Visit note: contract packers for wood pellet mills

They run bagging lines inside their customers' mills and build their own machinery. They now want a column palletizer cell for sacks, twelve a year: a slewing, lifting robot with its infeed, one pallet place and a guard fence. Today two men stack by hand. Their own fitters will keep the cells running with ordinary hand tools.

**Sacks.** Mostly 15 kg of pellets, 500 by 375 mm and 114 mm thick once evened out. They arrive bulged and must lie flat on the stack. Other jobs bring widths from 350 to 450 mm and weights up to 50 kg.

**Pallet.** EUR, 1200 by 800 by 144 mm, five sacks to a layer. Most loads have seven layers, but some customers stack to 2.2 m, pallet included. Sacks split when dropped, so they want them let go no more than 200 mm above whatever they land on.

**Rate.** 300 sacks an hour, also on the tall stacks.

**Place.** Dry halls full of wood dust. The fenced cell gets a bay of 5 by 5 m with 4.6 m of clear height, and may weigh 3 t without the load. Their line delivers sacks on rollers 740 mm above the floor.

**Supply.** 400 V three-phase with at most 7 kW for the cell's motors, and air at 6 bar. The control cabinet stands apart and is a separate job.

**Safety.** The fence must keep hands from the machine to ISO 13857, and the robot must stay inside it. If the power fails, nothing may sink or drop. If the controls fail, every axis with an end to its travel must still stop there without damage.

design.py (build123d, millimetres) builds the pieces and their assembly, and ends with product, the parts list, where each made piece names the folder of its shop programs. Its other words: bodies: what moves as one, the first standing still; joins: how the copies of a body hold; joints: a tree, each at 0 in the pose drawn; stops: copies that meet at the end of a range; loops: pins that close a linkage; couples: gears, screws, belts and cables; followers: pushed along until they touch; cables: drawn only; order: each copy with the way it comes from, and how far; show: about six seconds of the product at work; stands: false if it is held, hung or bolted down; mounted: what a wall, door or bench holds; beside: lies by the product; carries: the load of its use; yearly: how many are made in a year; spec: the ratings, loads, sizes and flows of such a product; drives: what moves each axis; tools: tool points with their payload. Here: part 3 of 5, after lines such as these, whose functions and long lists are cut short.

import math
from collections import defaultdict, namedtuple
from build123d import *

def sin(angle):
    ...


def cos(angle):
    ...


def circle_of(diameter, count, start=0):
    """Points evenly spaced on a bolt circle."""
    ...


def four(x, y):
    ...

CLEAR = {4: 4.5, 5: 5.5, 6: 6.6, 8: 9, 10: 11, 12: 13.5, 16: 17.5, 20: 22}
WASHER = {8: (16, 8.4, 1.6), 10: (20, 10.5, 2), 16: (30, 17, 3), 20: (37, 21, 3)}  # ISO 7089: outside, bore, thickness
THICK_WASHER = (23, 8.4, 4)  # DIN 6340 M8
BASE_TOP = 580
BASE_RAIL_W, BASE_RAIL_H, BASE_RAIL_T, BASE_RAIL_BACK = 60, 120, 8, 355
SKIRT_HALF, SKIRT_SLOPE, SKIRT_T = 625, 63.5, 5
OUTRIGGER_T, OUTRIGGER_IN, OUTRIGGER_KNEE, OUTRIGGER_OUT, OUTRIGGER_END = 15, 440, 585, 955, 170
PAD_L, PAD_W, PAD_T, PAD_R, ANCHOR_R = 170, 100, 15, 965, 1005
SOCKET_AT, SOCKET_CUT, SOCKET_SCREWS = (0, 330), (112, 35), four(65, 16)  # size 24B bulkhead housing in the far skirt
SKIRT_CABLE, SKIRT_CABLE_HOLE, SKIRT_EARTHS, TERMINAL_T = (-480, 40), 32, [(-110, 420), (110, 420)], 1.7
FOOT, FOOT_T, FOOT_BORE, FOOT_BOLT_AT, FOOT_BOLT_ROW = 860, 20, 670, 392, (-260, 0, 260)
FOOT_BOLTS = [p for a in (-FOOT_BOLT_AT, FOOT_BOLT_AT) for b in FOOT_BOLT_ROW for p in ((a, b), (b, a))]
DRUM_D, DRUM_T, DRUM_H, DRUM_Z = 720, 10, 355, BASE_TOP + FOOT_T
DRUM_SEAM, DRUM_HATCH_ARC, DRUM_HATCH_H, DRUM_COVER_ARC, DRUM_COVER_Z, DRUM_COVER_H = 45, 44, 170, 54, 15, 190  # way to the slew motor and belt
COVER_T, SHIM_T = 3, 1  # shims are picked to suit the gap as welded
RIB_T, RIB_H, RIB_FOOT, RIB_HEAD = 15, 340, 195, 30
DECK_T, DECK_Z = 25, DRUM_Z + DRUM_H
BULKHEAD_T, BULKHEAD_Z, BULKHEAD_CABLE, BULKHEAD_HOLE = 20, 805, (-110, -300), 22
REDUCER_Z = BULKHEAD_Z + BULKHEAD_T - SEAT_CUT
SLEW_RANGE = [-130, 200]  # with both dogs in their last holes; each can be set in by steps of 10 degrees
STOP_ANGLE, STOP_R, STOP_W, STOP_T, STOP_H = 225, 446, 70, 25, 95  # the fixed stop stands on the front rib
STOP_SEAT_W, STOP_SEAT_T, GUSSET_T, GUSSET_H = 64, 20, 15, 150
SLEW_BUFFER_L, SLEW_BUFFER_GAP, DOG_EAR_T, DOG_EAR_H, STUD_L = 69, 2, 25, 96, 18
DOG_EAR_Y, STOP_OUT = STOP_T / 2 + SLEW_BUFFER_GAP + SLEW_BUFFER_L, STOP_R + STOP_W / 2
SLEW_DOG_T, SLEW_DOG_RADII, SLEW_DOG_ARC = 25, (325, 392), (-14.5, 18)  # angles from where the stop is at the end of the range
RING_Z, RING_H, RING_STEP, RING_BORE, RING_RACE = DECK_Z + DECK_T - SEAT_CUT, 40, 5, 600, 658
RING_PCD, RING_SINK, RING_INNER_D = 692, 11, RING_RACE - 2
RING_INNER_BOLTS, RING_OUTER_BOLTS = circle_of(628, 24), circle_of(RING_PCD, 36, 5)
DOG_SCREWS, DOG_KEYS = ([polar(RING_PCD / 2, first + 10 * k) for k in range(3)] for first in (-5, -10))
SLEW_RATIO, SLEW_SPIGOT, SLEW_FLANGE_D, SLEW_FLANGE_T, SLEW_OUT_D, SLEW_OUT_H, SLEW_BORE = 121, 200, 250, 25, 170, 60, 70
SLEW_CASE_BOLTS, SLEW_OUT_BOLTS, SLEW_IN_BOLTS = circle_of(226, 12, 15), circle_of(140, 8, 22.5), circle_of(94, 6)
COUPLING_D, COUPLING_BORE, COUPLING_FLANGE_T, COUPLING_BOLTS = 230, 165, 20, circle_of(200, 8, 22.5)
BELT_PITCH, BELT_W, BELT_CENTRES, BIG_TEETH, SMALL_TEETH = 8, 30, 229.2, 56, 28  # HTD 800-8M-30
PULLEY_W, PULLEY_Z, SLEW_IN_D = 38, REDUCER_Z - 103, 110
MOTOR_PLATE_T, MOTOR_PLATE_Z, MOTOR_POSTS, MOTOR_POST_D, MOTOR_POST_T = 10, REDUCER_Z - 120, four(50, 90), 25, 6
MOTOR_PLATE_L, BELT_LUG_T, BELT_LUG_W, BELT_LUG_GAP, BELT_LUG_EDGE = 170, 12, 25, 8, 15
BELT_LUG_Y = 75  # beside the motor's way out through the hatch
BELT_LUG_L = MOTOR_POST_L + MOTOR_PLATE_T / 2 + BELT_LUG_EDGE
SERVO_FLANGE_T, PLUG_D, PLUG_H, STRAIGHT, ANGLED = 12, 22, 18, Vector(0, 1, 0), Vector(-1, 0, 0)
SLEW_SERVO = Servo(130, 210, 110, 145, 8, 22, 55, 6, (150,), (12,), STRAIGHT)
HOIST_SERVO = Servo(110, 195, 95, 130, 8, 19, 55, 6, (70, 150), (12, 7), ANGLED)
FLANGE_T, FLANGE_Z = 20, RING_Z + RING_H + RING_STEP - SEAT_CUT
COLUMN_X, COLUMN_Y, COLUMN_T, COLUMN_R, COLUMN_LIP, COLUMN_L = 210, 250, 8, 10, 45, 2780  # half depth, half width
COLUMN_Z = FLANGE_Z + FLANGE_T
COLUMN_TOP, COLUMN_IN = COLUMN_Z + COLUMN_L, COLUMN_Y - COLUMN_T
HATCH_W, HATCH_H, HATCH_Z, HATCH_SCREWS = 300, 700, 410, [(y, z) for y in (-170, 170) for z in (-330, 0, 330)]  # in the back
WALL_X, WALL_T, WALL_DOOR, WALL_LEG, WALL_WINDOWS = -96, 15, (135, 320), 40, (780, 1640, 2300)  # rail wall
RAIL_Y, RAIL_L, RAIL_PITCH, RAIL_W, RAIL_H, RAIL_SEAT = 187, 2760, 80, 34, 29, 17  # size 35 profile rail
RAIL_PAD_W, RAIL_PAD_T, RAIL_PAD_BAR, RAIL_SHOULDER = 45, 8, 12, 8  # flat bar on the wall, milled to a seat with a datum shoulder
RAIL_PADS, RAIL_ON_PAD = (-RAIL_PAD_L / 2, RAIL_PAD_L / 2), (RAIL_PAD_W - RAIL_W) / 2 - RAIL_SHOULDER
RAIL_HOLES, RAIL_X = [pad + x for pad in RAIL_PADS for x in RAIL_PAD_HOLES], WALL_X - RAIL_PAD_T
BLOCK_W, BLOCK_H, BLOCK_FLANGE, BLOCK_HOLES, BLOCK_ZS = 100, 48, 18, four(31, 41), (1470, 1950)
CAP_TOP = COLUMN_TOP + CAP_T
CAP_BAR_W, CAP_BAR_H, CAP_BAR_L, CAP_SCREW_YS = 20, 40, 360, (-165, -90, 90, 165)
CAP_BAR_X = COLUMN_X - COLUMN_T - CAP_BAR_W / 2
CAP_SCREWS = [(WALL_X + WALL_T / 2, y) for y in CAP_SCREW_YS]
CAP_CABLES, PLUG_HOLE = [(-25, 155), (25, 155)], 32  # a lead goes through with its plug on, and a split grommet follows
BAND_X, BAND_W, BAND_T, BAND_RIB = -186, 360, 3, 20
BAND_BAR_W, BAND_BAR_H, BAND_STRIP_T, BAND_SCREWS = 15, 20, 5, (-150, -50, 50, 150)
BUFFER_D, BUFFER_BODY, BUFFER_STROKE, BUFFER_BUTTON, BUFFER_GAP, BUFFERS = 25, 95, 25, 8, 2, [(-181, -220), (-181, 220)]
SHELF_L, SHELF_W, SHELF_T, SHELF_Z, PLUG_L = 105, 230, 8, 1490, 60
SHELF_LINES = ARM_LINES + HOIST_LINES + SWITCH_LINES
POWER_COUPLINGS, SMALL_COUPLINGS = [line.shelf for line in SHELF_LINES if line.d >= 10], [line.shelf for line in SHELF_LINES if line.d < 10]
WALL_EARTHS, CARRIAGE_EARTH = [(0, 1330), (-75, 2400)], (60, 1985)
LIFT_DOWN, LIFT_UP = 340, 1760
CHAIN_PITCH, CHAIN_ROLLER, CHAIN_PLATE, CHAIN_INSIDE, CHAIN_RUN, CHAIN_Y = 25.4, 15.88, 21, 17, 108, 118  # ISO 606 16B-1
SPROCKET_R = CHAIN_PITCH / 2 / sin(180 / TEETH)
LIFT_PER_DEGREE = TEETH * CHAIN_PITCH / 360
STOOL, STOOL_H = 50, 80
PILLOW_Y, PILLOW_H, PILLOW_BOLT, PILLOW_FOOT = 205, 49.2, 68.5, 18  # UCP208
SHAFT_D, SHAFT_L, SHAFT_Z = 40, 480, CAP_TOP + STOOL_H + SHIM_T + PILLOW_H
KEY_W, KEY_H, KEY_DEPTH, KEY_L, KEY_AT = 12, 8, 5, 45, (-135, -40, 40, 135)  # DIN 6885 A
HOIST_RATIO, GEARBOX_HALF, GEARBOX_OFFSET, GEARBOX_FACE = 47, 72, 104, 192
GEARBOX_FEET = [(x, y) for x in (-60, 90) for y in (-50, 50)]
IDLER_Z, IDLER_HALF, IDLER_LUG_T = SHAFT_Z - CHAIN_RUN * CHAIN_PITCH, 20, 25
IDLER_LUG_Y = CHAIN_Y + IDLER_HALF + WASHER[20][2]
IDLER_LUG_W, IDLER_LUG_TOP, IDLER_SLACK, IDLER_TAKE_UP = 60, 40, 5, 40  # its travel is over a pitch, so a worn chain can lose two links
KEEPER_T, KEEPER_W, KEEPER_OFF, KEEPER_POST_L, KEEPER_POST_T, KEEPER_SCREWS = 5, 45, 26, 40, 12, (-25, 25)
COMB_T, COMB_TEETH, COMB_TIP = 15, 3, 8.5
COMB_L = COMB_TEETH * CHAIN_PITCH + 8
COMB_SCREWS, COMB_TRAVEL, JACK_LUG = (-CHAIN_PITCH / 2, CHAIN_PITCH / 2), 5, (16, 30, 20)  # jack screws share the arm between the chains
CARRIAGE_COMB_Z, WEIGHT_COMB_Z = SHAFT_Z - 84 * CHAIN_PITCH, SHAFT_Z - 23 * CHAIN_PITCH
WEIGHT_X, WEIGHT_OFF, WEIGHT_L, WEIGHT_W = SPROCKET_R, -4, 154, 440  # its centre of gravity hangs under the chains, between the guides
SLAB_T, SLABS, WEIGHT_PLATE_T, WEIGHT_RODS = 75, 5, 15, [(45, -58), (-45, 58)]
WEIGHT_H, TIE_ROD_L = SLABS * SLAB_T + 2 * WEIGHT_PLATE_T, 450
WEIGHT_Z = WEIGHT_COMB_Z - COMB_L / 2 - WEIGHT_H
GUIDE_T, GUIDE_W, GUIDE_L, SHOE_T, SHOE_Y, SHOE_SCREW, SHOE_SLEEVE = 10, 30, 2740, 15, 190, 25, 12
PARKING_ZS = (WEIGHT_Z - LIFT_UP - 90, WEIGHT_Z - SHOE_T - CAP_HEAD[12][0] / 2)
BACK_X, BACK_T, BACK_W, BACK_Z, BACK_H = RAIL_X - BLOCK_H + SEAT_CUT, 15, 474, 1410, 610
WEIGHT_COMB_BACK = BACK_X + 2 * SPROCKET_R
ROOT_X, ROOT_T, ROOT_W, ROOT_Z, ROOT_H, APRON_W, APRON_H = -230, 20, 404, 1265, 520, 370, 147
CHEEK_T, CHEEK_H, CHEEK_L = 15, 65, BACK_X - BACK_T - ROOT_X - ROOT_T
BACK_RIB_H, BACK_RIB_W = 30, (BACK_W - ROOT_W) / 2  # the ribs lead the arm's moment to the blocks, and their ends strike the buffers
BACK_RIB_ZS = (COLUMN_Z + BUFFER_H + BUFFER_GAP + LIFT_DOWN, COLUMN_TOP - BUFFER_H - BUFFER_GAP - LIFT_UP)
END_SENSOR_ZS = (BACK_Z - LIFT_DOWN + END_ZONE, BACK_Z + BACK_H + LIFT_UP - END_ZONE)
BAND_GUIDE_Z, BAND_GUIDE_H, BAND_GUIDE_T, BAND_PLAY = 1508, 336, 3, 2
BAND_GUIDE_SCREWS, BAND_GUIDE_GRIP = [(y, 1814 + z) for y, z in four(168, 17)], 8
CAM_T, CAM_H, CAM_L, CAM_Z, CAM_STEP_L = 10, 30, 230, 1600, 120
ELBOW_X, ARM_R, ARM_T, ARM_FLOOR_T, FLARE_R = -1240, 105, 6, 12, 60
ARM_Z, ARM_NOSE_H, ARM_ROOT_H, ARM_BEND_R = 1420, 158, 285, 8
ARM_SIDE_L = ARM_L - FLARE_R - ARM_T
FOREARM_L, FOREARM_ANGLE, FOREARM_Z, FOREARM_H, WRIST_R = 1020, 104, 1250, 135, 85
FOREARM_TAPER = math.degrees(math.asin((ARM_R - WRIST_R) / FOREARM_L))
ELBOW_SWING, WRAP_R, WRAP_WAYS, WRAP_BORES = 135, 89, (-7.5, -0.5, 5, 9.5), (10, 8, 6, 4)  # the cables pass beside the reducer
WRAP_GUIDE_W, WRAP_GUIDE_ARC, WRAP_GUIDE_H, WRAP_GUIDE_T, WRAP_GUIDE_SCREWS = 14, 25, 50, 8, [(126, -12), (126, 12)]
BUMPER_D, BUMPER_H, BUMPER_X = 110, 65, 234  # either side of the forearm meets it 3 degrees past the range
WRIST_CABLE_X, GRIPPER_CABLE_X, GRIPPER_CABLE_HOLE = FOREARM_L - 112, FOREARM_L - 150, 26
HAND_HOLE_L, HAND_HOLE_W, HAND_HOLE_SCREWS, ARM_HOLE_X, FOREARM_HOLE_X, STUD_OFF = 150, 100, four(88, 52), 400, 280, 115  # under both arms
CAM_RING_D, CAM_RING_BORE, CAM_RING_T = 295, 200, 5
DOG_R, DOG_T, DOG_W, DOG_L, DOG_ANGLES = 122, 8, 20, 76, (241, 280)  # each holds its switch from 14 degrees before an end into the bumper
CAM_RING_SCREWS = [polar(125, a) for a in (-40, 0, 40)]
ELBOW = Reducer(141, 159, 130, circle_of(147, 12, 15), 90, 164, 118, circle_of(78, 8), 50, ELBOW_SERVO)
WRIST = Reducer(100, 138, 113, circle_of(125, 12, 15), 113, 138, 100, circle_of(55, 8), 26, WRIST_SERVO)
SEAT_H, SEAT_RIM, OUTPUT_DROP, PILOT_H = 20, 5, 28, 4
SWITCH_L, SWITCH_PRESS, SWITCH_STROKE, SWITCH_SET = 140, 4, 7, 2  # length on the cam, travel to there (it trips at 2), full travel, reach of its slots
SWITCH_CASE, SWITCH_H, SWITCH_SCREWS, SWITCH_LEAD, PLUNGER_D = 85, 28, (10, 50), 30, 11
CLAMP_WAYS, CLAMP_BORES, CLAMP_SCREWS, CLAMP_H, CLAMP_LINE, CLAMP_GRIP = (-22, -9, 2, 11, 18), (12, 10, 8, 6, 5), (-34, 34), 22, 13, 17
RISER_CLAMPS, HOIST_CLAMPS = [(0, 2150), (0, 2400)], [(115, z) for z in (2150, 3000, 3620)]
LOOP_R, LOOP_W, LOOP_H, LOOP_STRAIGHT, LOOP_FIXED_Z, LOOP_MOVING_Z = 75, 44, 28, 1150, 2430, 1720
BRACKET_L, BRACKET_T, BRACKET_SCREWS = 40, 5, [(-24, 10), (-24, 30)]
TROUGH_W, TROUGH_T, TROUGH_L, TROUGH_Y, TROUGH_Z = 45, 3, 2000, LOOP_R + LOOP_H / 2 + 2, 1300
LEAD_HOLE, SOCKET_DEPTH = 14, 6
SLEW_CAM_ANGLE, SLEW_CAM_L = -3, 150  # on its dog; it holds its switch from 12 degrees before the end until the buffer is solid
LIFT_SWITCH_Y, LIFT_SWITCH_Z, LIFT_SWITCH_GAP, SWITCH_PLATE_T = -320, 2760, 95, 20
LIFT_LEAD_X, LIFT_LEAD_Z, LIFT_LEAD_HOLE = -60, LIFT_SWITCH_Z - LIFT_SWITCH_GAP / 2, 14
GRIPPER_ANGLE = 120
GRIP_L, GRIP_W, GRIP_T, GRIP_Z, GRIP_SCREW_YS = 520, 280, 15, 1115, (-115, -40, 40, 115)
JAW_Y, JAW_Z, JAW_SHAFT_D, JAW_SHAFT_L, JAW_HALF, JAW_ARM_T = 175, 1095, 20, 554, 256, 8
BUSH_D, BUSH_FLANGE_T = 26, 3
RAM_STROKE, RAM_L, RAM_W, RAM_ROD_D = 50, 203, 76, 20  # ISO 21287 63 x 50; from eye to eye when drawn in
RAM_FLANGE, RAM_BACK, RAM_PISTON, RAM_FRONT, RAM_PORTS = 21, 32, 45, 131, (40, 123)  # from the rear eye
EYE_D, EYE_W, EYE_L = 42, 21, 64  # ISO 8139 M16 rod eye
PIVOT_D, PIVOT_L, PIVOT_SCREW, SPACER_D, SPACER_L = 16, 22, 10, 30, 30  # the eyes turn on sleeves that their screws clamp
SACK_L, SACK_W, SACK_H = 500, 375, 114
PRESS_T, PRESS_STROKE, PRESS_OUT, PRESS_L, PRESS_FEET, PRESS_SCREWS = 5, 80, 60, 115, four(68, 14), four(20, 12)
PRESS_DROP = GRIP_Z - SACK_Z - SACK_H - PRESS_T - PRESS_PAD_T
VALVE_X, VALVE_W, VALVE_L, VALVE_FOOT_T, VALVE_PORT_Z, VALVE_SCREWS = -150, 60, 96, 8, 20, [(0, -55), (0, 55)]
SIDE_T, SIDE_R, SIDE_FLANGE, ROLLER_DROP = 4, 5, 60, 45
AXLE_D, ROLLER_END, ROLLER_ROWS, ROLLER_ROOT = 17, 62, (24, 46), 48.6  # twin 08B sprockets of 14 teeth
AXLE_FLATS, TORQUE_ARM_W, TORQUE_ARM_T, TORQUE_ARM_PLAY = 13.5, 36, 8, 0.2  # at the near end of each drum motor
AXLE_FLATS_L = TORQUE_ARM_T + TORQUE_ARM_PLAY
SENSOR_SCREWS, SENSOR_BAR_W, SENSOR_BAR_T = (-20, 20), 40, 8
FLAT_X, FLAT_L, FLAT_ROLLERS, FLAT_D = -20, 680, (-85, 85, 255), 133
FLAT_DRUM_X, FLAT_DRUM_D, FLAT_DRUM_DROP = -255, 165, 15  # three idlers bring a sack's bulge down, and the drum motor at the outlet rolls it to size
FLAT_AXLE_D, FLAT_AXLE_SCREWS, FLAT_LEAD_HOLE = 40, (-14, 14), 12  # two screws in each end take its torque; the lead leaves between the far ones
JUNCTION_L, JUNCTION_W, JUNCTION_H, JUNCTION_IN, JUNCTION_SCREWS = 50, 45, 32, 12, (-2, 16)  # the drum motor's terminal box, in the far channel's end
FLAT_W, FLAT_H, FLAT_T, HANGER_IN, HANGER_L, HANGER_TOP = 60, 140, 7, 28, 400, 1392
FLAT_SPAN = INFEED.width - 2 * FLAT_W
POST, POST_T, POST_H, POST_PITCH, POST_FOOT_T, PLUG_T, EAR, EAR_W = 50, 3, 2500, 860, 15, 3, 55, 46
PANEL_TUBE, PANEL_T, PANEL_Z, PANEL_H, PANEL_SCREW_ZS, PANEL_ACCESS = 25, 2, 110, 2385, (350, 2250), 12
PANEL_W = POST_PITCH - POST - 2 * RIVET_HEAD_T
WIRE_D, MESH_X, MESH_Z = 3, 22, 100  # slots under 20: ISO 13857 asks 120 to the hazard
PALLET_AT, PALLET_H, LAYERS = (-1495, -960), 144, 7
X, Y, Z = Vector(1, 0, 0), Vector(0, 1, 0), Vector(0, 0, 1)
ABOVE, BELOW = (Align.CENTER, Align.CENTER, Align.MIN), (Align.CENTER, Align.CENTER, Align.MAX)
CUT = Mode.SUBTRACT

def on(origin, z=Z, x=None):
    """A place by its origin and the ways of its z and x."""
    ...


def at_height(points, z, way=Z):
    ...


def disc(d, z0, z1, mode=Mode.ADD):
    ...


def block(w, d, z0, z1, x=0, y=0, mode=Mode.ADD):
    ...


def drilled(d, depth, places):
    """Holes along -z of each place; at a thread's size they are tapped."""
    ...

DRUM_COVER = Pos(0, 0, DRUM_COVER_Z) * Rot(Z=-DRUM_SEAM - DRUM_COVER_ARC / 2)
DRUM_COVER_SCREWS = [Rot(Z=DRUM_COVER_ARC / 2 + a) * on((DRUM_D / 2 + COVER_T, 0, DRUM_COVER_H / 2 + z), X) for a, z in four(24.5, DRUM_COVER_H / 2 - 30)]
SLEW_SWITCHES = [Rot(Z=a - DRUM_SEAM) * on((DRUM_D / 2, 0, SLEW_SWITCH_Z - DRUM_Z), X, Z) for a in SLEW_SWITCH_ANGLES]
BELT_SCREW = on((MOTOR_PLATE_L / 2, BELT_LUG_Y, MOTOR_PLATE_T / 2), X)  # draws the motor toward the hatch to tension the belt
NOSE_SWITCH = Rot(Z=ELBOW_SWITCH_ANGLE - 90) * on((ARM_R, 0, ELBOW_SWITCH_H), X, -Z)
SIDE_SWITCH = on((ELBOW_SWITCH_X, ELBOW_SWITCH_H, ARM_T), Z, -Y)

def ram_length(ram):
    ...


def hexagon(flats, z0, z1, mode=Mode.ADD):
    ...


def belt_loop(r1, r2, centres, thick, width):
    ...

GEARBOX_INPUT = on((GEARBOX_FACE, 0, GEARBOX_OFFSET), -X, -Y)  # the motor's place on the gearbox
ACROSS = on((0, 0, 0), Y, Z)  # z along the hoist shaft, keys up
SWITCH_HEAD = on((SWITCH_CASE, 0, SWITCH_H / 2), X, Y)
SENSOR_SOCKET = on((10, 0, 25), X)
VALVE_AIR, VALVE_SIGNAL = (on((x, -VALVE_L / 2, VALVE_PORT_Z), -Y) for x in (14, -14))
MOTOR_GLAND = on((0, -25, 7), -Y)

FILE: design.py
def make_sack_sensor():
    with BuildPart() as p:
        block(20, 54, 0, 5)
        block(20, 24, 5, 45)
        disc(14, 45, 48)
        drilled(5, SOCKET_DEPTH, [SENSOR_SOCKET])
        drilled(CLEAR[5], 5, at_height([(0, y) for y in SENSOR_SCREWS], 5))
    return p.part


def make_valve_block():
    with BuildPart() as p:
        block(VALVE_W, 124, 0, VALVE_FOOT_T)
        block(VALVE_W, VALVE_L, VALVE_FOOT_T, 32)
        for y in (-30, 0, 30):
            block(72, 22, 32, 56, y=y)
        drilled(CLEAR[5], VALVE_FOOT_T, at_height(VALVE_SCREWS, VALVE_FOOT_T))
        drilled(8, SOCKET_DEPTH, [VALVE_AIR])
        drilled(6, SOCKET_DEPTH, [VALVE_SIGNAL])
    return p.part


def make_jaw_barrel():
    """Origin in the rear eye, whose axis is x; the rod points along z, the ports toward +x."""
    with BuildPart() as p:
        with BuildSketch(Plane.XY.offset(RAM_FLANGE)):
            RectangleRounded(RAM_W, RAM_W, 6)
        extrude(amount=RAM_BACK - RAM_FLANGE)
        with BuildSketch(Plane.XY.offset(RAM_BACK)):
            RectangleRounded(RAM_W, RAM_W, 12)
        extrude(amount=RAM_FRONT - RAM_BACK)
        block(EYE_W, EYE_D, 0, RAM_FLANGE)
        Cylinder(EYE_D / 2, EYE_W, rotation=(0, 90, 0))
        Cylinder(PIVOT_D / 2, EYE_W, rotation=(0, 90, 0), mode=CUT)
        disc(RAM_ROD_D + 0.1, RAM_PISTON, RAM_FRONT, CUT)
    return p.part


def make_jaw_piston(ram):
    eye = ram_length(ram)
    shank = eye - EYE_L
    with BuildPart() as p:
        disc(RAM_ROD_D, RAM_PISTON + ram.out, eye - PIVOT_D)
        hexagon(24, shank, shank + 8)
        hexagon(27, shank - ram.extension, shank - ram.extension + 35)  # the sleeve that couples the extension to the piston rod
        with Locations(on((0, 0, eye), X)):
            Cylinder(EYE_D / 2, EYE_W)
            Cylinder(PIVOT_D / 2, EYE_W, mode=CUT)
    return p.part


def make_press_barrel():
    with BuildPart() as p:
        block(152, 48, -10, 0)
        block(116, 48, -PRESS_L, -10)
        drilled(16.1, PRESS_L - 5, at_height([(-40, 0), (0, 0), (40, 0)], -PRESS_L, -Z))
        drilled(CLEAR[6], 10, at_height(PRESS_FEET, 0))
    return p.part


def make_press_piston():
    with BuildPart() as p:
        block(110, 44, -PRESS_DROP, 12 - PRESS_DROP)
        with GridLocations(40, 0, 3, 1):
            disc(16, 12 - PRESS_DROP, -5 - PRESS_OUT)
        drilled(5, 12, at_height(PRESS_SCREWS, -PRESS_DROP, -Z))
    return p.part


def make_jaw_bush():
    with BuildPart() as p:
        disc(BUSH_D + 0.05, 0, GRIP_T - BUSH_FLANGE_T)  # s7, in a reamed H7 hole
        disc(32, -BUSH_FLANGE_T, 0)
        disc(JAW_SHAFT_D + 0.06, -BUSH_FLANGE_T, GRIP_T, CUT)
    return p.part


def make_axle(length):
    with BuildPart() as p:
        disc(AXLE_D, 0, length)
        drilled(8, 20, [on((0, 0, 0), -Z), on((0, 0, length))])
    return p.part


def make_motor_axle(length):
    with BuildPart() as p:
        with Locations(MOTOR_GLAND):
            disc(12, -20, 0)
        add(make_axle(length))
        drilled(7, SOCKET_DEPTH, [MOTOR_GLAND])
        for side in (-1, 1):
            block(AXLE_D, AXLE_D, length - AXLE_FLATS_L, length, y=side * (AXLE_FLATS + AXLE_D) / 2, mode=CUT)
    return p.part


def make_roller(c):
    length = c.width - 2 * SIDE_T
    with BuildPart() as p:
        disc(c.roller_d, ROLLER_END, length - ROLLER_END)
        disc(36, 16, ROLLER_END)
        for z in ROLLER_ROWS:
            disc(ROLLER_ROOT, z - 3.5, z + 3.5)
        disc(AXLE_D + 0.1, 0, length, CUT)
    return p.part


def make_roller_chain(c):
    return belt_loop(ROLLER_ROOT / 2 + 0.05, ROLLER_ROOT / 2 + 0.05, c.pitch, 10, 15)


def make_flattener_roller():
    with BuildPart() as p:
        disc(FLAT_D, 5, FLAT_SPAN - 5)
        chamfer(p.edges().filter_by(GeomType.CIRCLE), 3)
        disc(AXLE_D + 0.1, 0, FLAT_SPAN, CUT)
    return p.part


def make_flattener_drum():
    with BuildPart() as p:
        disc(FLAT_DRUM_D, 5, FLAT_SPAN - 5)
        chamfer(p.edges().filter_by(GeomType.CIRCLE), 3)
        drilled(FLAT_DRUM_D - 20, 2, [on((0, 0, 5), -Z), Pos(0, 0, FLAT_SPAN - 5)])  # its end covers
        disc(FLAT_AXLE_D + 0.1, 0, FLAT_SPAN, CUT)
    return p.part


FLAT_AXLE_TAPS = [on((0, y, z), way) for z, way in ((0, -Z), (FLAT_SPAN, Z)) for y in FLAT_AXLE_SCREWS]
FLAT_GLAND = on((0, 0, -FLAT_T - 3), -Z)
JUNCTION_GLANDS = [on((JUNCTION_L / 2 + 12, 0, JUNCTION_H / 2), X), on((0, JUNCTION_W / 2 + 12, JUNCTION_H / 2), Y)]  # to the motor, and from the cabinet


def make_flattener_drum_axle():
    with BuildPart() as p:
        disc(FLAT_AXLE_D, 0, FLAT_SPAN)
        disc(FLAT_LEAD_HOLE - 1, FLAT_GLAND.position.Z, 0)
        drilled(7, SOCKET_DEPTH, [FLAT_GLAND])
        drilled(8, 20, FLAT_AXLE_TAPS)
    return p.part


def make_terminal_box():
    with BuildPart() as p:
        block(JUNCTION_L, JUNCTION_W, 0, JUNCTION_H)
        fillet(p.edges().filter_by(Axis.Z), 6)
        chamfer(p.edges().group_by(Axis.Z)[-1], 2)
        with Locations(*JUNCTION_GLANDS):
            disc(15, -12, 0)
        drilled(7, SOCKET_DEPTH, JUNCTION_GLANDS)
        drilled(5, 11, [on((x, 0, 0), -Z) for x in JUNCTION_SCREWS])
    return p.part


def make_levelling_foot():
    with BuildPart() as p:
        disc(110, 0, 8)
        with Locations((0, 0, 8)):
            Cone(55, 14, 12, align=ABOVE)
        disc(16, 20, 100)
    return p.part


def make_tube_plug(size, wall):
    with BuildPart() as p:
        with BuildSketch():
            RectangleRounded(size, size, 1.5 * wall)
        extrude(amount=PLUG_T)
        with BuildSketch():
            RectangleRounded(size - 2 * wall, size - 2 * wall, wall)
        extrude(amount=-14)
    return p.part


def make_mesh():
    """Upright wires lie on y = 0, cross wires on them."""
    width, height = PANEL_W - PANEL_TUBE, PANEL_H - 10
    with BuildPart() as upright:
        with Locations((0, WIRE_D / 2)):
            with GridLocations(MESH_X, 0, int(width // MESH_X), 1):
                Cylinder(WIRE_D / 2, height)
    with BuildPart() as cross:
        with Locations(on((0, 1.5 * WIRE_D, 0), X, Z)):
            with GridLocations(MESH_Z, 0, height // MESH_Z + 1, 1):
                Cylinder(WIRE_D / 2, width)
    return Part(Compound(upright.solids() + cross.solids()).wrapped)


def make_pallet():
    """EN 13698-1."""
    runners = ((-350, 100), (0, 145), (350, 100))
    with BuildPart() as p:
        for x, w in runners:
            block(w, 1200, 0, 22, x=x)
        for y in (-527.5, 0, 527.5):
            for x, w in runners:
                block(w, 145, 22, 100, x=x, y=y)
            block(800, 145, 100, 122, y=y)
        for x, w in ((-327.5, 145), (-164, 100), (0, 145), (164, 100), (327.5, 145)):
            block(w, 1200, 122, PALLET_H, x=x)
    return p.part


def make_sack():
    with BuildPart() as p:
        block(SACK_L, SACK_W, 0, SACK_H)
        fillet(p.edges(), 48)
    return p.part


# ================================================================ layout: every copy's place, body, joins and step of assembly
PLACES, BODIES = defaultdict(list), defaultdict(list)
JOINS, JOINTS, COUPLES, LOOPS, FOLLOWERS, DRIVES, STOPS, MOUNTED = [], [], [], [], [], [], [], []


def upright(x, y, z):
    """The piece's y stands up, and its z runs along -y."""
    return on((x, y, z), -Y, X)


def facing(x, y, z):
    """The piece's y stands up, and its z runs along +x."""
    return on((x, y, z), X, Y)


def around(place, count, start=0):
    return [Rot(Z=start + 360 * k / count) * place for k in range(count)]


def point(place, x=0, y=0, z=0):
    return (place * Pos(x, y, z)).position


def heading(place, way=Z):
    return point(place, *way) - place.position


def listed(vector):
    return [round(v, 5) for v in vector]


def join(kind, ones, others):
    """Pairs two lists of copies; a list of one meets all of the other."""
    count = max(len(ones), len(others))
    JOINS.extend([ones[k % len(ones)], others[k % len(others)], kind] for k in range(count))


def joint(name, kind, carrier, body, place, **more):
    JOINTS.append({"name": name, "type": kind, "on": carrier, "moves": body, "at": listed(place.position), "axis": listed(heading(place)), **more})


def spins(body, carrier, place):
    joint(body, "hinge", carrier, body, place)


class Stage:
    """A run of assembly steps on one body; places and ways are given in the frame of base."""

    def __init__(self, body, base=Location()):
        self.body, self.base, self.steps = body, base, []

    def copy(self, piece, place, body=None):
        PLACES[piece].append(self.base * place)
        name = f"{piece}-{len(PLACES[piece])}"
        BODIES[body or self.body].append(name)
        return name

    def step(self, names, way):
        """way: the move out of its place, several moves, or the word for what is fitted in place."""
        if isinstance(way, str):
            self.steps.append({"put": names, "in_place": way})
        elif isinstance(way, list):
            self.steps.append({"put": names, "path": [listed(heading(self.base, move)) for move in way]})
        else:
            self.steps.append({"put": names, "from": listed(heading(self.base, way.normalized())), "travel": round(way.length)})
        return names

    def put(self, piece, places, way=Z * 100, body=None):
        places = places if isinstance(places, list) else [places]
        return self.step([self.copy(piece, place, body) for place in places], way)

    def each(self, piece, places, way=Z * 100):
        """As put, with the way in each copy's own frame."""
        names, by_way = [], defaultdict(list)
        for place in places:
            names.append(self.copy(piece, place))
            by_way[tuple(listed(heading(place, way)))].append(names[-1])
        for move, batch in by_way.items():
            self.step(batch, Vector(move))
        return names

    def screw(self, piece, places):
        return self.each(piece, places, Z * (int(piece.rpartition("x")[2]) + 5))

    def unit(self, place, way, *parts):
        """The parts of a bought unit, as (piece, body) or (piece, body, turn about its z)."""
        return self.step([self.copy(piece, place * Rot(Z=sum(turn)), body) for piece, body, *turn in parts], way)

    def add(self, name, stage, way):
        self.steps.append({"group": name, "steps": stage.steps})
        self.step(["@" + name], way)

    def servo(self, name, s, place):
        parts = self.unit(place, heading(place, Z * -80), (f"{name} servo", None), (f"{name} rotor", f"{name.lower()} rotor"))
        self.screw("Screw M8x25" if s.screw == 8 else "Screw M6x25", [place * p for p in at_height(circle_of(s.pcd, 4, 45), -SERVO_FLANGE_T, -Z)])
        spins(f"{name.lower()} rotor", self.body, self.base * place)
        return parts

    def clamps(self, places):
        self.each("Cable clamp", places, Z * 40)
        self.screw("Screw M5x30", [place * Pos(x, 0, CLAMP_GRIP) for place in places for x in CLAMP_SCREWS])

    def cover(self, piece, place, screws):
        self.each(piece, [place], Z * 20)
        self.screw("Screw M6x10", [place * p for p in at_height(screws, COVER_T)])

    def earths(self, places, way):
        self.put("Earth terminal", places, way)
        self.put("Screw M6x10", [place * Pos(0, 0, TERMINAL_T) for place in places], way)

    def earth_stud(self, hole_x, floor, screw):
        """A screw up through an arm's floor; terminal and nut go in by the hand hole."""
        place, way = on((hole_x + STUD_OFF, 0, floor), Z, -X), [Z * 25, X * -STUD_OFF, Z * -100]
        self.screw(screw, [on((hole_x + STUD_OFF, 0, 0), -Z)])
        self.put("Earth terminal", place, way)
        self.put("Nut M6", place * Pos(0, 0, TERMINAL_T), way)
        return self.base * place

    def chain_bracket(self, place):
        self.each("Chain bracket", [place], Z * 60)
        self.screw("Screw M5x12", [place * p for p in at_height(BRACKET_SCREWS, BRACKET_T)])

    def buffers(self, places):
        for k, place in enumerate(places):
            body = f"buffer rod {len(PLACES['Buffer']) + 1}"
            rod = self.unit(place, heading(place, Z * 40), ("Buffer", None), ("Buffer rod", body))[1]
            joint(body, "slide", self.body, body, place * Pos(0, 0, BUFFER_BODY), range=[-BUFFER_STROKE, 0])
            FOLLOWERS.append({"joint": body, "between": [rod, f"Carriage rib-{k + 1}"], "toward": 1})

    def switches(self, places, cams):
        for place, cam in zip(places, cams):
            body = f"plunger {len(PLACES['Limit switch']) + 1}"
            plunger = self.unit(place, heading(place, Z * 40), ("Limit switch", None), ("Switch plunger", body))[1]
            joint(body, "slide", self.body, body, self.base * place * SWITCH_HEAD, range=[-SWITCH_STROKE, 0])
            FOLLOWERS.append({"joint": body, "between": [plunger, cam], "toward": 1})
        self.screw("Screw M5x35", [place * Pos(x, 0, SWITCH_H) for place in places for x in SWITCH_SCREWS])


cell = Stage("frame")

# ---------------------------------------------------------------- base
base = Stage("frame")
pads = base.put("Anchor pad", around(Pos(PAD_R, 0), 4, 45))
outriggers = base.put("Outrigger", around(upright(0, OUTRIGGER_T / 2, 0), 4, 45))
skirt_places = around(on((SKIRT_HALF, 0, 0), (sin(SKIRT_SLOPE), 0, cos(SKIRT_SLOPE)), Y), 4)

skirts = [base.put("Cable skirt" if k == 1 else "Base skirt", place, Z * 500)[0] for k, place in enumerate(skirt_places)]
rail_places = around(upright(BASE_RAIL_BACK, 0, BASE_TOP - BASE_RAIL_H / 2), 4)
rails = base.each("Base rail", rail_places, X * 300)
for others in (pads, skirts, skirts[1:] + skirts[:1], rails):
    join("weld", outriggers, others)
join("weld", rails, skirts)
join("weld", rails, rails[1:] + rails[:1])
cell.add("base", base, Z * 100)
MOUNTED += pads
SOCKET, BASE_EARTHS = skirt_places[1] * Pos(*SOCKET_AT, SKIRT_T), [skirt_places[1] * on((x, y, 0), -Z, -Y) for x, y in SKIRT_EARTHS]
SKIRT_GROMMET = skirt_places[1] * Pos(*SKIRT_CABLE)
cell.each("Grommet 32", [SKIRT_GROMMET], Z * 30)
cell.earths(BASE_EARTHS, heading(BASE_EARTHS[0], Z * 30))

# ---------------------------------------------------------------- pedestal and slew drive
pedestal = Stage("frame")
foot = pedestal.put("Pedestal foot", Pos(0, 0, BASE_TOP))
DRUM = Pos(0, 0, DRUM_Z) * Rot(Z=DRUM_SEAM)
drum = pedestal.put("Drum", DRUM)
ribs = pedestal.each("Pedestal rib", around(upright(DRUM_D / 2, RIB_T / 2, DRUM_Z), 4, 45), X * 260)
bulkhead, deck = pedestal.put("Bulkhead", Pos(0, 0, BULKHEAD_Z)), pedestal.put("Deck ring", Pos(0, 0, DECK_Z))
join("weld", drum, foot + ribs + bulkhead + deck)
join("weld", foot, ribs)
STOP = Rot(Z=STOP_ANGLE) * Pos(0, 0, DRUM_Z + RIB_H)
gussets = pedestal.each("Stop gusset", [STOP * upright(DRUM_D / 2, y, 0) for y in (-RIB_T / 2, RIB_T / 2 + GUSSET_T)], X * 260)
stop_seat = pedestal.each("Stop seat", [STOP], X * 200)
slew_stop = pedestal.put("Slew stop", STOP * Pos(STOP_R, 0, STOP_H / 2))
join("weld", ribs[2:3], gussets)
join("weld", stop_seat, drum + gussets + slew_stop)
join("weld", slew_stop, gussets)
SLEW_MOTOR = Pos(BELT_CENTRES, 0, MOTOR_PLATE_Z)
belt_lug = Pos(BELT_CENTRES + (MOTOR_PLATE_L + BELT_LUG_T) / 2 + BELT_LUG_GAP, BELT_LUG_Y, BULKHEAD_Z - BELT_LUG_L / 2)
join("weld", bulkhead, pedestal.put("Motor post", [SLEW_MOTOR * p for p in at_height(MOTOR_POSTS, MOTOR_PLATE_T)], Z * -320) + pedestal.put("Belt lug", belt_lug, [X * -20, Z * -320]))
pedestal.put("Grommet 22", Pos(*BULKHEAD_CABLE, BULKHEAD_Z), Z * -320)
slew_reducer = pedestal.unit(Pos(0, 0, REDUCER_Z), Z * 220, ("Slew reducer case", None), ("Slew reducer output", "column"), ("Slew reducer input", "slew input"))
pedestal.screw("Screw M10x45", at_height(SLEW_CASE_BOLTS, REDUCER_Z + SLEW_FLANGE_T))
slew_input = Stage("slew input")
big_pulley = slew_input.put("Big pulley", Pos(0, 0, PULLEY_Z), Z * -300)
slew_input.screw("Screw M6x50", at_height(SLEW_IN_BOLTS, PULLEY_Z, -Z))
pedestal.steps += slew_input.steps

slew_motor, slew_rotor = Stage("frame", SLEW_MOTOR), Stage("slew rotor", Pos(BELT_CENTRES, 0, PULLEY_Z))
slew_motor.put("Motor plate", Location())
slew_servo = slew_motor.servo("Slew", SLEW_SERVO, Location())
small_pulley = slew_rotor.put("Small pulley", Location())
slew_rotor.each("Set screw M6x20", [on((0, SLEW_SERVO.shaft / 2 + 20, PULLEY_W / 2), Y)], Z * 40)
slew_motor.steps += slew_rotor.steps
pedestal.add("slew motor", slew_motor, Z * -300)
pedestal.screw("Screw M10x120", [SLEW_MOTOR * p for p in at_height(MOTOR_POSTS, 0, -Z)])
slew_belt = pedestal.put("Slew belt", Pos(0, 0, PULLEY_Z + PULLEY_W / 2), "wound")  # slipped on with the motor pushed in along its slots
pedestal.screw("Screw M6x35", [SLEW_MOTOR * BELT_SCREW * Pos(0, 0, BELT_LUG_GAP + BELT_LUG_T)])
pedestal.unit(Pos(0, 0, RING_Z), Z * 100, ("Slewing ring inner", None), ("Slewing ring outer", "column"))
pedestal.screw("Screw M10x45", at_height(RING_INNER_BOLTS, RING_Z + RING_H - RING_SINK))
DRUM_SWITCHES = [DRUM * p for p in SLEW_SWITCHES]
pedestal.switches(DRUM_SWITCHES, ["Slew cam-1", "Slew cam-2"])
cell.add("pedestal", pedestal, Z * 200)
cell.screw("Bolt M20x50", at_height(FOOT_BOLTS, DRUM_Z))
for rail in rail_places:
    nuts = [rail * on((FOOT_BOLT_AT - BASE_RAIL_BACK, BASE_RAIL_H / 2 - BASE_RAIL_T, z), -Y) for z in FOOT_BOLT_ROW]
    cell.put("Nut M20", nuts, [Z * -40, heading(rail, X * 150)])
cell.put("Drum cover", DRUM * DRUM_COVER, X * 100)
cell.screw("Screw M6x10", [DRUM * DRUM_COVER * p for p in DRUM_COVER_SCREWS])
cell.each("Base socket", [SOCKET])
cell.screw("Screw M4x12", [SOCKET * p for p in at_height(SOCKET_SCREWS, 5)])

joint("slew", "hinge", "frame", "column", Pos(0, 0, RING_Z + RING_H / 2), range=SLEW_RANGE)
spins("slew input", "frame", Pos(0, 0, PULLEY_Z + PULLEY_W))
COUPLES += [{"follows": "slew input", "drive": "slew", "ratio": SLEW_RATIO, "between": [slew_reducer[2], slew_reducer[1]], "unit": True},
            {"follows": "slew rotor", "drive": "slew input", "between": small_pulley + big_pulley, "belt": slew_belt[0]}]
DRIVES.append({"joint": "slew", "by": slew_servo, "rated": 980, "peak": 2450, "speed": 72, "brake": True})  # 6.4 N m x 2 x 121, limited by the reducer

# ---------------------------------------------------------------- column
column = Stage("column")
flange = column.put("Column flange", Pos(0, 0, FLANGE_Z))
lug_ys = (-IDLER_LUG_Y, IDLER_LUG_Y + IDLER_LUG_T)
BAND_BAR_ZS = (COLUMN_Z + BAND_BAR_H / 2, COLUMN_TOP - BAND_BAR_H / 2)
join("weld", flange, column.put("Idler lug", [upright(0, y, IDLER_Z) for y in lug_ys]) + column.put("Band bar", upright(BAND_X + BAND_BAR_W / 2, 0, BAND_BAR_ZS[0])))
wall = column.put("Rail wall", facing(WALL_X, 0, COLUMN_Z))
rail_pads = [on((WALL_X - RAIL_PAD_BAR / 2, side * (RAIL_Y - RAIL_ON_PAD), COLUMN_Z + COLUMN_L / 2 + z), Z * -side, -X) for z in RAIL_PADS for side in (-1, 1)]
join("weld", wall, column.put("Rail pad", rail_pads[:2], X * -100) + column.put("Rail pad", rail_pads[2:], X * -100))
trough = [Pos(WALL_X - TROUGH_W / 2, side * (TROUGH_Y + TROUGH_T / 2), TROUGH_Z + TROUGH_L / 2) for side in (-1, 1)]
join("weld", wall, column.put("Trough side", trough, X * -100) + column.put("Plug shelf", Pos(0, 0, SHELF_Z - SHELF_T), X * 150))
shells = []
for side, piece in ((1, "Column left"), (-1, "Column right")):
    half = Stage("column")
    shells += half.put(piece, Pos(0, 0, COLUMN_Z))
    join("weld", shells[-1:], half.put("Weight guide", Pos(WEIGHT_X, side * (COLUMN_IN - GUIDE_W / 2), COLUMN_Z + COLUMN_L / 2), Y * (-300 * side)))
    column.add(piece.lower(), half, Y * (400 * side))
join("weld", flange, wall + shells)
join("weld", wall, shells)
join("weld", shells[:1], shells[1:])
SWITCH_PLATE = on((-COLUMN_X, LIFT_SWITCH_Y, LIFT_SWITCH_Z), -X, Y)
LIFT_SWITCHES = [SWITCH_PLATE * Pos(0, side * LIFT_SWITCH_GAP / 2, SWITCH_PLATE_T + out) for side, out in ((1, CAM_H), (-1, 0))]
switch_plate = column.put("Switch plate", SWITCH_PLATE, X * -200)
join("weld", switch_plate, shells[1:] + column.put("Switch spacer", LIFT_SWITCHES[0] * on((0, 0, -CAM_H / 2), X, Z), X * -100))
lift_rails = [on((RAIL_X, side * RAIL_Y, COLUMN_Z + COLUMN_L / 2), -X, Z * side) for side in (-1, 1)]
column.put("Lift rail", lift_rails, Z * COLUMN_L)
column.screw("Screw M8x40", [rail * Pos(x, 0, RAIL_SEAT) for rail in lift_rails for x in RAIL_HOLES])
column.buffers(at_height(BUFFERS, COLUMN_Z))
column.put("Screw M12x40", [on((WEIGHT_X - GUIDE_T / 2, side * (COLUMN_IN - GUIDE_W / 2), PARKING_ZS[0]), -X) for side in (-1, 1)], [X * -45, Z * COLUMN_L])
column.clamps([facing(WALL_X + WALL_T, y, z) for y, z in RISER_CLAMPS + HOIST_CLAMPS])
column.chain_bracket(on((WALL_X, -LOOP_R, LOOP_FIXED_Z), -X, -Y))
COLUMN_EARTHS = [on((WALL_X + WALL_T, y, z), X, way) for (y, z), way in zip(WALL_EARTHS, (-Z, Z))]
END_SENSORS = [facing(WALL_X + WALL_T, 0, z) for z in END_SENSOR_ZS]
for earth, sensor, way_in in zip(COLUMN_EARTHS, END_SENSORS, (X * 400, [X * 100, Z * COLUMN_L])):  # by the hatch, and by the open top
    column.earths([earth], way_in)
    column.put("End sensor", sensor, way_in)
for line in SHELF_LINES:
    column.put("Power coupling" if line.shelf in POWER_COUPLINGS else "Air coupling" if line.d == 8 else "Signal coupling", Pos(*line.shelf, SHELF_Z))
idlers = []
for side, name in ((-1, "right idler"), (1, "left idler")):
    place = Pos(0, side * CHAIN_Y, IDLER_Z) * ACROSS
    idlers += column.unit(place, X * -520, ("Idler bearing", None), ("Idler sprocket", name))[1:]
    outward = on((0, side * IDLER_LUG_Y, IDLER_Z), Y * side)
    column.put("Washer M20", outward * Pos(0, 0, -WASHER[20][2]), X * -300)
    column.screw("Bolt M20x90", [on((0, side * (CHAIN_Y - IDLER_HALF), IDLER_Z), Y * -side)])
    column.each("Washer M20", [outward * Pos(0, 0, IDLER_LUG_T)], Z * 30)
    column.each("Nut M20", [outward * Pos(0, 0, IDLER_LUG_T + WASHER[20][2])], Z * 30)
    jack = Stage("column", Pos(0, side * (IDLER_LUG_Y + IDLER_LUG_T / 2), IDLER_Z))
    jack.put("Bolt M10x80", Pos(0, 0, 20 / 2 + 80))
    jack.put("Nut M10", Pos(0, 0, IDLER_LUG_TOP), Z * -50)
    column.add(f"{name} jack", jack, Z * 50)
    spins(name, "column", place)
column.put("Grommet 14", on((LIFT_LEAD_X, -COLUMN_IN, LIFT_LEAD_Z), -Y), Y * -40)

mast = Stage("column")
mast.put("Slew coupling", Pos(0, 0, REDUCER_Z + SLEW_OUT_H), Z * 200)
mast.put("Screw M12x40", at_height(SLEW_OUT_BOLTS, REDUCER_Z + SLEW_OUT_H + COUPLING_FLANGE_T), Z * 200)
mast.add("column", column, Z * 100)
for quarter in (0, 2, 1, 3):
    mast.screw("Screw M10x45", at_height(RING_OUTER_BOLTS[9 * quarter:9 * quarter + 9], COLUMN_Z))
mast.put("Screw M12x35", at_height(COUPLING_BOLTS, COLUMN_Z), [Z * 65, X * -500])
for side, end in ((1, SLEW_RANGE[1]), (-1, SLEW_RANGE[0])):
    dog = Stage("column", Rot(Z=STOP_ANGLE - end) * Pos(0, 0, COLUMN_Z))
    dog_plate = dog.put("Slew dog", on((0, 0, (1 - side) * SLEW_DOG_T / 2), Z * side, X))
    ear = Pos(STOP_R, -side * (DOG_EAR_Y + DOG_EAR_T / 2), -DOG_EAR_H / 2) * Rot(Z=90 * side)
    slew_cam = Rot(Z=side * SLEW_CAM_ANGLE) * on(((DRUM_D + CAM_H) / 2 + 1, 0, -FLANGE_T / 2), Y * side, Z)
    join("weld", dog_plate, dog.put("Dog ear", ear, Z * -50) + dog.put("Slew cam", slew_cam, Z * -100))
    dog.each("Slew buffer", [ear * facing(DOG_EAR_T / 2, 0, 0)], Z * 40)
    mast.add(dog_plate[0].lower(), dog, Z * 100)
    mast.screw("Screw M10x40", [dog.base * Pos(x, side * y, SLEW_DOG_T) for x, y in DOG_SCREWS])

# ---------------------------------------------------------------- counterweight
weight = Stage("counterweight", Pos(WEIGHT_X, 0, WEIGHT_Z))
weight.put("Weight plate", Location())
for k in range(SLABS):
    weight.put("Weight slab", Pos(0, 0, WEIGHT_PLATE_T + k * SLAB_T))
hanger = weight.put("Weight hanger", Pos(0, 0, WEIGHT_H - WEIGHT_PLATE_T))
weight_combs = weight.put("Chain comb", [upright(0, y + COMB_T / 2, WEIGHT_H + COMB_L / 2) for y in (-CHAIN_Y, CHAIN_Y)])
keeper_posts = [Pos(WEIGHT_COMB_BACK - WEIGHT_X + KEEPER_POST_L / 2, side * (CHAIN_Y - KEEPER_OFF), WEIGHT_H + COMB_L / 2) for side in (-1, 1)]
join("weld", hanger, weight_combs + weight.put("Keeper post", keeper_posts))
weight.put("Tie rod", at_height(WEIGHT_RODS, (WEIGHT_H + TIE_ROD_L) / 2), Z * 400)
weight.each("Nut M16", at_height(WEIGHT_RODS, WEIGHT_H) + at_height(WEIGHT_RODS, 0, -Z), Z * 40)
shoes = around(Pos(0, SHOE_Y, WEIGHT_H), 2) + around(on((0, SHOE_Y, 0), -Z, -X), 2)
weight.each("Weight shoe", shoes)
shoe_screws = [shoe * Pos(x, 0) for shoe in shoes for x in (-SHOE_SCREW, SHOE_SCREW)]
weight.each("Shoe sleeve", shoe_screws, Z * 30)
weight.each("Washer M8", [p * Pos(0, 0, SHOE_T) for p in shoe_screws], Z * 30)
weight.screw("Screw M8x30", [p * Pos(0, 0, SHOE_T + WASHER[8][2]) for p in shoe_screws])
mast.add("counterweight", weight, Z * 800)
joint("counterweight", "slide", "column", "counterweight", Pos(WEIGHT_X, 0, WEIGHT_COMB_Z - WEIGHT_H / 2), range=[-LIFT_UP, LIFT_DOWN])

# ---------------------------------------------------------------- upper arm with its carriage: one weldment
ARM = Pos(ELBOW_X, 0, ARM_Z)
ARM_WALLS = ARM * Pos(0, 0, ARM_FLOOR_T)
NEAR_SIDE, ARM_NOSE = ARM_WALLS * upright(0, ARM_T - ARM_R, 0), ARM_WALLS * Rot(Z=90)
arm = Stage("arm")
arm_floor = arm.put("Arm floor", ARM)
join("weld", arm_floor, arm.put("Elbow seat", ARM))
nose = arm.put("Arm nose", ARM_NOSE)
sides = arm.put("Arm switch side", NEAR_SIDE, Y * -100) + arm.put("Arm side", ARM_WALLS * upright(0, ARM_R, 0), Y * 100)
flares = arm.put("Arm flare", [ARM_WALLS * Pos(ARM_SIDE_L, side * (ARM_R + FLARE_R)) * Rot(Z=turn) for side, turn in ((-1, 0), (1, 270))], X * 100)
arm_roof = arm.put("Arm roof", ARM_WALLS, Z * 200)
root = arm.put("Root plate", facing(ROOT_X, 0, ROOT_Z), X * 100)
cheeks = arm.put("Carriage cheek", [Pos(ROOT_X + ROOT_T + CHEEK_L / 2, side * (ROOT_W - CHEEK_T) / 2, z)
                                    for side in (-1, 1) for z in (BACK_Z + CHEEK_H / 2 + 5, ROOT_Z + ROOT_H - CHEEK_H / 2 - 5)], X * 100)
back = arm.put("Carriage plate", facing(BACK_X - BACK_T, 0, BACK_Z), X * 100)
back_ribs = arm.put("Carriage rib", [Pos(BACK_X - BACK_T - BACK_RIB_H / 2, side * (BACK_W - BACK_RIB_W) / 2, sum(BACK_RIB_ZS) / 2) for side in (-1, 1)], X * -100)
for plate in (arm_floor, arm_roof):
    join("weld", plate, nose + sides + flares + root)
join("weld", nose, sides)
join("weld", sides, flares)
LIFT_CAM = on((ROOT_X - CAM_H / 2, LIFT_SWITCH_Y + SWITCH_L + CAM_T / 2, CAM_Z), Z, Y)
lift_cam = arm.put("Lift cam", LIFT_CAM, Y * -100)
cam_step = arm.put("Lift cam step", LIFT_CAM * Pos(0, CAM_H, (CAM_STEP_L - CAM_L) / 2), Y * -100)
join("weld", root, flares + cheeks + lift_cam)
join("weld", lift_cam, cam_step)
keeper_posts = [Pos(BACK_X + KEEPER_POST_L / 2, side * (CHAIN_Y + KEEPER_OFF), CARRIAGE_COMB_Z) for side in (-1, 1)]
comb_tops = at_height([(BACK_X + JACK_LUG[0] / 2, y) for y in (-CHAIN_Y, CHAIN_Y)], CARRIAGE_COMB_Z + COMB_L / 2)
jack_lugs = arm.put("Jack lug", [top * Pos(0, 0, COMB_TRAVEL) for top in comb_tops], X * 100)
join("weld", back, cheeks + back_ribs + jack_lugs + arm.put("Keeper post", keeper_posts, X * 100))
join("weld", back_ribs, cheeks[1::2])
blocks = [on((RAIL_X, y, z), -X, Z) for y in (-RAIL_Y, RAIL_Y) for z in BLOCK_ZS]
arm.put("Lift block", blocks, X * 100)
arm.screw("Screw M8x30", [b * p for b in blocks for p in at_height(BLOCK_HOLES, BLOCK_H - BLOCK_FLANGE, -Z)])
carriage_combs = arm.put("Chain comb", [upright(-SPROCKET_R, y + COMB_T / 2, CARRIAGE_COMB_Z) for y in (-CHAIN_Y, CHAIN_Y)], X * 100)
comb_screws = [on((BACK_X - BACK_T, y, CARRIAGE_COMB_Z + z), -X) for y in (-CHAIN_Y, CHAIN_Y) for z in COMB_SCREWS]
arm.each("Large washer M8", comb_screws, Z * 30)
arm.screw("Screw M8x30", [p * Pos(0, 0, THICK_WASHER[2]) for p in comb_screws])
for top, lug in zip(comb_tops, jack_lugs):
    jack = Stage("arm", top)
    jack.put("Screw M8x35", Pos(0, 0, 35))
    jack.put("Nut M8", Pos(0, 0, COMB_TRAVEL + JACK_LUG[2]) * Rot(Z=30), Z * -50)
    arm.add(f"{lug.lower()} screw", jack, Z * 40)
arm.chain_bracket(facing(BACK_X, LOOP_R, LOOP_MOVING_Z))
BACK_EARTH = on((BACK_X, *CARRIAGE_EARTH), X, -Z)
arm.earths([BACK_EARTH], X * 30)
ELBOW_SWITCHES = [ARM_NOSE * NOSE_SWITCH, NEAR_SIDE * SIDE_SWITCH]
arm.switches(ELBOW_SWITCHES, ["Cam dog-2", "Cam dog-1"])
mast.add("upper arm", arm, Z * (COLUMN_TOP - ROOT_Z + 50))
mast.switches(LIFT_SWITCHES, cam_step + lift_cam)
joint("lift", "slide", "column", "arm", Pos(BACK_X, 0, sum(BLOCK_ZS) / 2), range=[-LIFT_DOWN, LIFT_UP])

# ---------------------------------------------------------------- hoist
HOIST = Pos(0, 0, SHAFT_Z)
SHAFT_ENDS = [on((0, 0, 0), -Y, Z), ACROSS]
gearbox, shaft = Stage("column", HOIST), Stage("hoist shaft", HOIST)
key_places = [on((0, y, SHAFT_D / 2 - KEY_DEPTH), Z, Y) for y in KEY_AT]
shaft.put("Hoist shaft", ACROSS)
shaft.put("Key", key_places)
gears = shaft.unit(Location(), Y * 340, ("Gearbox case", "column"), ("Gearbox output", None), ("Gearbox input", "hoist rotor"))
sprocket_places = [end * Pos(0, 0, CHAIN_Y) for end in SHAFT_ENDS]
sprockets = shaft.each("Hoist sprocket", sprocket_places, Z * 160)
shaft.each("Set screw M10x25", [p * on((0, SHAFT_D / 2 + 25, 27), Y) for p in sprocket_places], Z * 50)
for end in SHAFT_ENDS:
    shaft.unit(end * Pos(0, 0, PILLOW_Y), heading(end, Z * 100), ("Pillow block", "column"), ("Pillow block ring", None))
    shaft.each("Set screw M8x8", [end * on((SHAFT_D / 2 + 8, 0, PILLOW_Y + 23), X)], Z * 50)
hoist_servo = gearbox.servo("Hoist", HOIST_SERVO, GEARBOX_INPUT)
shaft.steps += gearbox.steps
head = Stage("column")
cap = head.put("Column cap", Pos(0, 0, COLUMN_TOP))
join("weld", cap, head.put("Band bar", upright(BAND_X + BAND_BAR_W / 2, 0, BAND_BAR_ZS[1]), Z * -50))
join("weld", cap, head.put("Cap bar", upright(CAP_BAR_X, 0, COLUMN_TOP - CAP_BAR_H / 2), Z * -50))
head.buffers(at_height(BUFFERS, COLUMN_TOP, -Z))
head.put("Cap grommet", at_height(CAP_CABLES, COLUMN_TOP))
head.put("Bearing stool", at_height(four(PILLOW_BOLT, PILLOW_Y), CAP_TOP))
head.put("Stool shim", at_height(four(PILLOW_BOLT, PILLOW_Y), CAP_TOP + STOOL_H))
head.add("hoist drive", shaft, Z * 200)
pillow_feet = at_height(four(PILLOW_BOLT, PILLOW_Y), SHAFT_Z - PILLOW_H + PILLOW_FOOT)
head.put("Washer M16", pillow_feet)
head.screw("Bolt M16x120", [p * Pos(0, 0, WASHER[16][2]) for p in pillow_feet])
head.screw("Screw M12x40", at_height(GEARBOX_FEET, COLUMN_TOP, -Z))
mast.add("hoist", head, Z * 200)
mast.screw("Sunk screw M8x35", at_height(CAP_SCREWS, CAP_TOP))
mast.screw("Screw M8x25", [facing(COLUMN_X, y, COLUMN_TOP - CAP_BAR_H / 2) for y in CAP_SCREW_YS])
chains = mast.put("Lift chain", [upright(0, y, SHAFT_Z) for y in (-CHAIN_Y, CHAIN_Y)], "threaded")
for body, x, off, z, plate in (("arm", BACK_X, KEEPER_OFF, CARRIAGE_COMB_Z, BACK_T), ("counterweight", WEIGHT_COMB_BACK, -KEEPER_OFF, WEIGHT_COMB_Z, 0)):
    anchor = Stage(body, Pos(x, 0, z))
    for y in (-CHAIN_Y - off, CHAIN_Y + off):
        behind_wall = [Y * (-y / 12), X * 80, Y * (y / 12 - y), Z * (WALL_WINDOWS[1] - WALL_WINDOWS[0])]
        anchor.put("Chain keeper", on((KEEPER_POST_L, y, 0), X, Y * (-y * off)), (behind_wall if body == "arm" else [Y * -y]) + [X * -600])
        anchor.screw(f"Screw M5x{plate + KEEPER_POST_L + KEEPER_T}", [on((-plate, y, dz), -X) for dz in KEEPER_SCREWS])
    mast.steps += anchor.steps
band_guide = Stage("arm")
band_guide.put("Band guide", Pos(BAND_X - BAND_T / 2, 0, BAND_GUIDE_Z), [Z * 300, X * -200])
band_guide.put("Screw M5x20", [on((BACK_X - BACK_T - BAND_GUIDE_GRIP, y, z), -X) for y, z in BAND_GUIDE_SCREWS], X * -80)
mast.steps += band_guide.steps
mast.put("Cover band", on((BAND_X, 0, COLUMN_Z + COLUMN_L / 2), -X, Z), "threaded")
for z in BAND_BAR_ZS:
    mast.put("Band strip", upright(BAND_X - BAND_T - BAND_STRIP_T / 2, 0, z), X * -80)
    mast.put("Screw M5x20", [on((BAND_X - BAND_T - BAND_STRIP_T, y, z), -X) for y in BAND_SCREWS], [X * -60, Z * (COLUMN_Z + COLUMN_L / 2 - z) / 20, X * -200])
mast.cover("Column cover", facing(COLUMN_X, 0, COLUMN_Z + HATCH_Z), HATCH_SCREWS)
cell.steps += mast.steps

spins("hoist shaft", "column", HOIST * ACROSS)
COUPLES += [{"follows": "hoist shaft", "drive": "lift", "ratio": 1 / LIFT_PER_DEGREE, "between": [sprockets[0], carriage_combs[0]], "belt": chains[0]},
            {"follows": "counterweight", "drive": "hoist shaft", "ratio": -LIFT_PER_DEGREE, "between": [weight_combs[1], sprockets[1]], "belt": chains[1]},
            {"follows": "right idler", "drive": "hoist shaft", "between": [idlers[0], sprockets[0]], "belt": chains[0]},
            {"follows": "left idler", "drive": "hoist shaft", "between": [idlers[1], sprockets[1]], "belt": chains[1]},
            {"follows": "hoist rotor", "drive": "hoist shaft", "ratio": HOIST_RATIO, "between": [gears[2], gears[1]], "unit": True}]
DRIVES.append({"joint": "lift", "by": hoist_servo, "rated": 1850, "peak": 5500, "speed": 810, "brake": True})  # 5.7 N m x 47 x 0.85 on the sprockets


# ---------------------------------------------------------------- elbow, forearm and wrist
def geared_joint(stage, name, r, seat, link, turn):
    """Reducer and servo drop onto their seat and are screwed from below; the output carries the next link."""
    rotor, place = f"{name.lower()} rotor", seat * Pos(0, 0, SEAT_H)
    drive = Stage(stage.body, stage.base * place)
    parts = drive.unit(Location(), Z * 100, (f"{name} reducer case", None), (f"{name} reducer output", link, turn), (f"{name} reducer input", rotor, 90))
    motor = drive.servo(name, r.servo, on((0, 0, r.height), -Z, Y))
    stage.add(f"{name.lower()} drive", drive, Z * 250)
    stage.screw("Screw M6x35", [seat * p for p in at_height(r.bolts, 0, -Z)])
    COUPLES.append({"follows": rotor, "drive": name.lower(), "ratio": r.ratio, "between": [parts[2], parts[1]], "unit": True})
    return motor


elbow = Stage("arm", ARM)
elbow_servo = geared_joint(elbow, "Elbow", ELBOW, Location(), "forearm", FOREARM_ANGLE)
elbow.put("Elbow guide", Location(), Z * -60)
elbow.screw("Screw M5x20", at_height(WRAP_GUIDE_SCREWS, -WRAP_GUIDE_T, -Z))
elbow.put("Elbow bumper", on((BUMPER_X, 0, 0), -Z), Z * -60)
elbow.screw("Bolt M20x100", [on((BUMPER_X, 0, -BUMPER_H), -Z)])
elbow.put("Nut M20", Pos(BUMPER_X, 0, ARM_FLOOR_T), [Z * 40, X * (ARM_HOLE_X - BUMPER_X), Z * -120])
ARM_EARTH = elbow.earth_stud(ARM_HOLE_X, ARM_FLOOR_T, "Screw M6x25")
elbow.cover("Arm cover", on((ARM_HOLE_X, 0, 0), -Z, X), HAND_HOLE_SCREWS)
joint("elbow", "hinge", "arm", "forearm", ARM, range=[180 - ELBOW_SWING - FOREARM_ANGLE, 180 + ELBOW_SWING - FOREARM_ANGLE])
DRIVES.append({"joint": "elbow", "by": elbow_servo, "rated": 410, "peak": 1020, "speed": 120, "brake": True})  # 4.8 N m x 141, limited by the reducer

FOREARM = Pos(ELBOW_X, 0, FOREARM_Z) * Rot(Z=FOREARM_ANGLE)
forearm, forearm_screws = Stage("forearm", FOREARM), Stage("forearm", FOREARM)
fore_floor = forearm.put("Forearm floor", Location())
hub = forearm.put("Forearm hub", Location())
join("weld", fore_floor, forearm.put("Wrist seat", Pos(FOREARM_L, 0)))
heel = forearm.put("Forearm heel", Pos(0, 0, ARM_T) * Rot(Z=90 - FOREARM_TAPER), Z * 200)
fore_nose = forearm.put("Forearm nose", Pos(FOREARM_L, 0, ARM_T) * Rot(Z=FOREARM_TAPER - 90), Z * 200)
fore_sides = forearm.put("Forearm side", [Rot(Z=-FOREARM_TAPER) * upright(0, ARM_R, ARM_T), Rot(Z=FOREARM_TAPER) * upright(0, ARM_T - ARM_R, ARM_T)], Z * 200)
for plate in (fore_floor, forearm.put("Forearm roof", Pos(0, 0, FOREARM_H - ARM_T))):
    join("weld", plate, hub + heel + fore_nose + fore_sides)
for end in (heel, fore_nose):
    join("weld", end, fore_sides)
forearm.put("Wrist grommet", Pos(WRIST_CABLE_X, 0, FOREARM_H - ARM_T))
forearm.put("Grommet 26", Pos(GRIPPER_CABLE_X, 0), Z * -40)
cam = Stage("forearm", FOREARM * Pos(0, 0, FOREARM_H))
join("weld", cam.put("Cam ring", Location()), cam.put("Cam dog", [Rot(Z=a) * on((DOG_R, 0, CAM_RING_T + DOG_T / 2), Y, -Z) for a in DOG_ANGLES]))
forearm.add("cam ring", cam, Z * 50)
forearm.screw("Sunk screw M5x12", at_height(CAM_RING_SCREWS, FOREARM_H + CAM_RING_T))
wrist_servo = geared_joint(forearm, "Wrist", WRIST, Pos(FOREARM_L, 0) * Rot(Z=180), "gripper", GRIPPER_ANGLE - FOREARM_ANGLE)
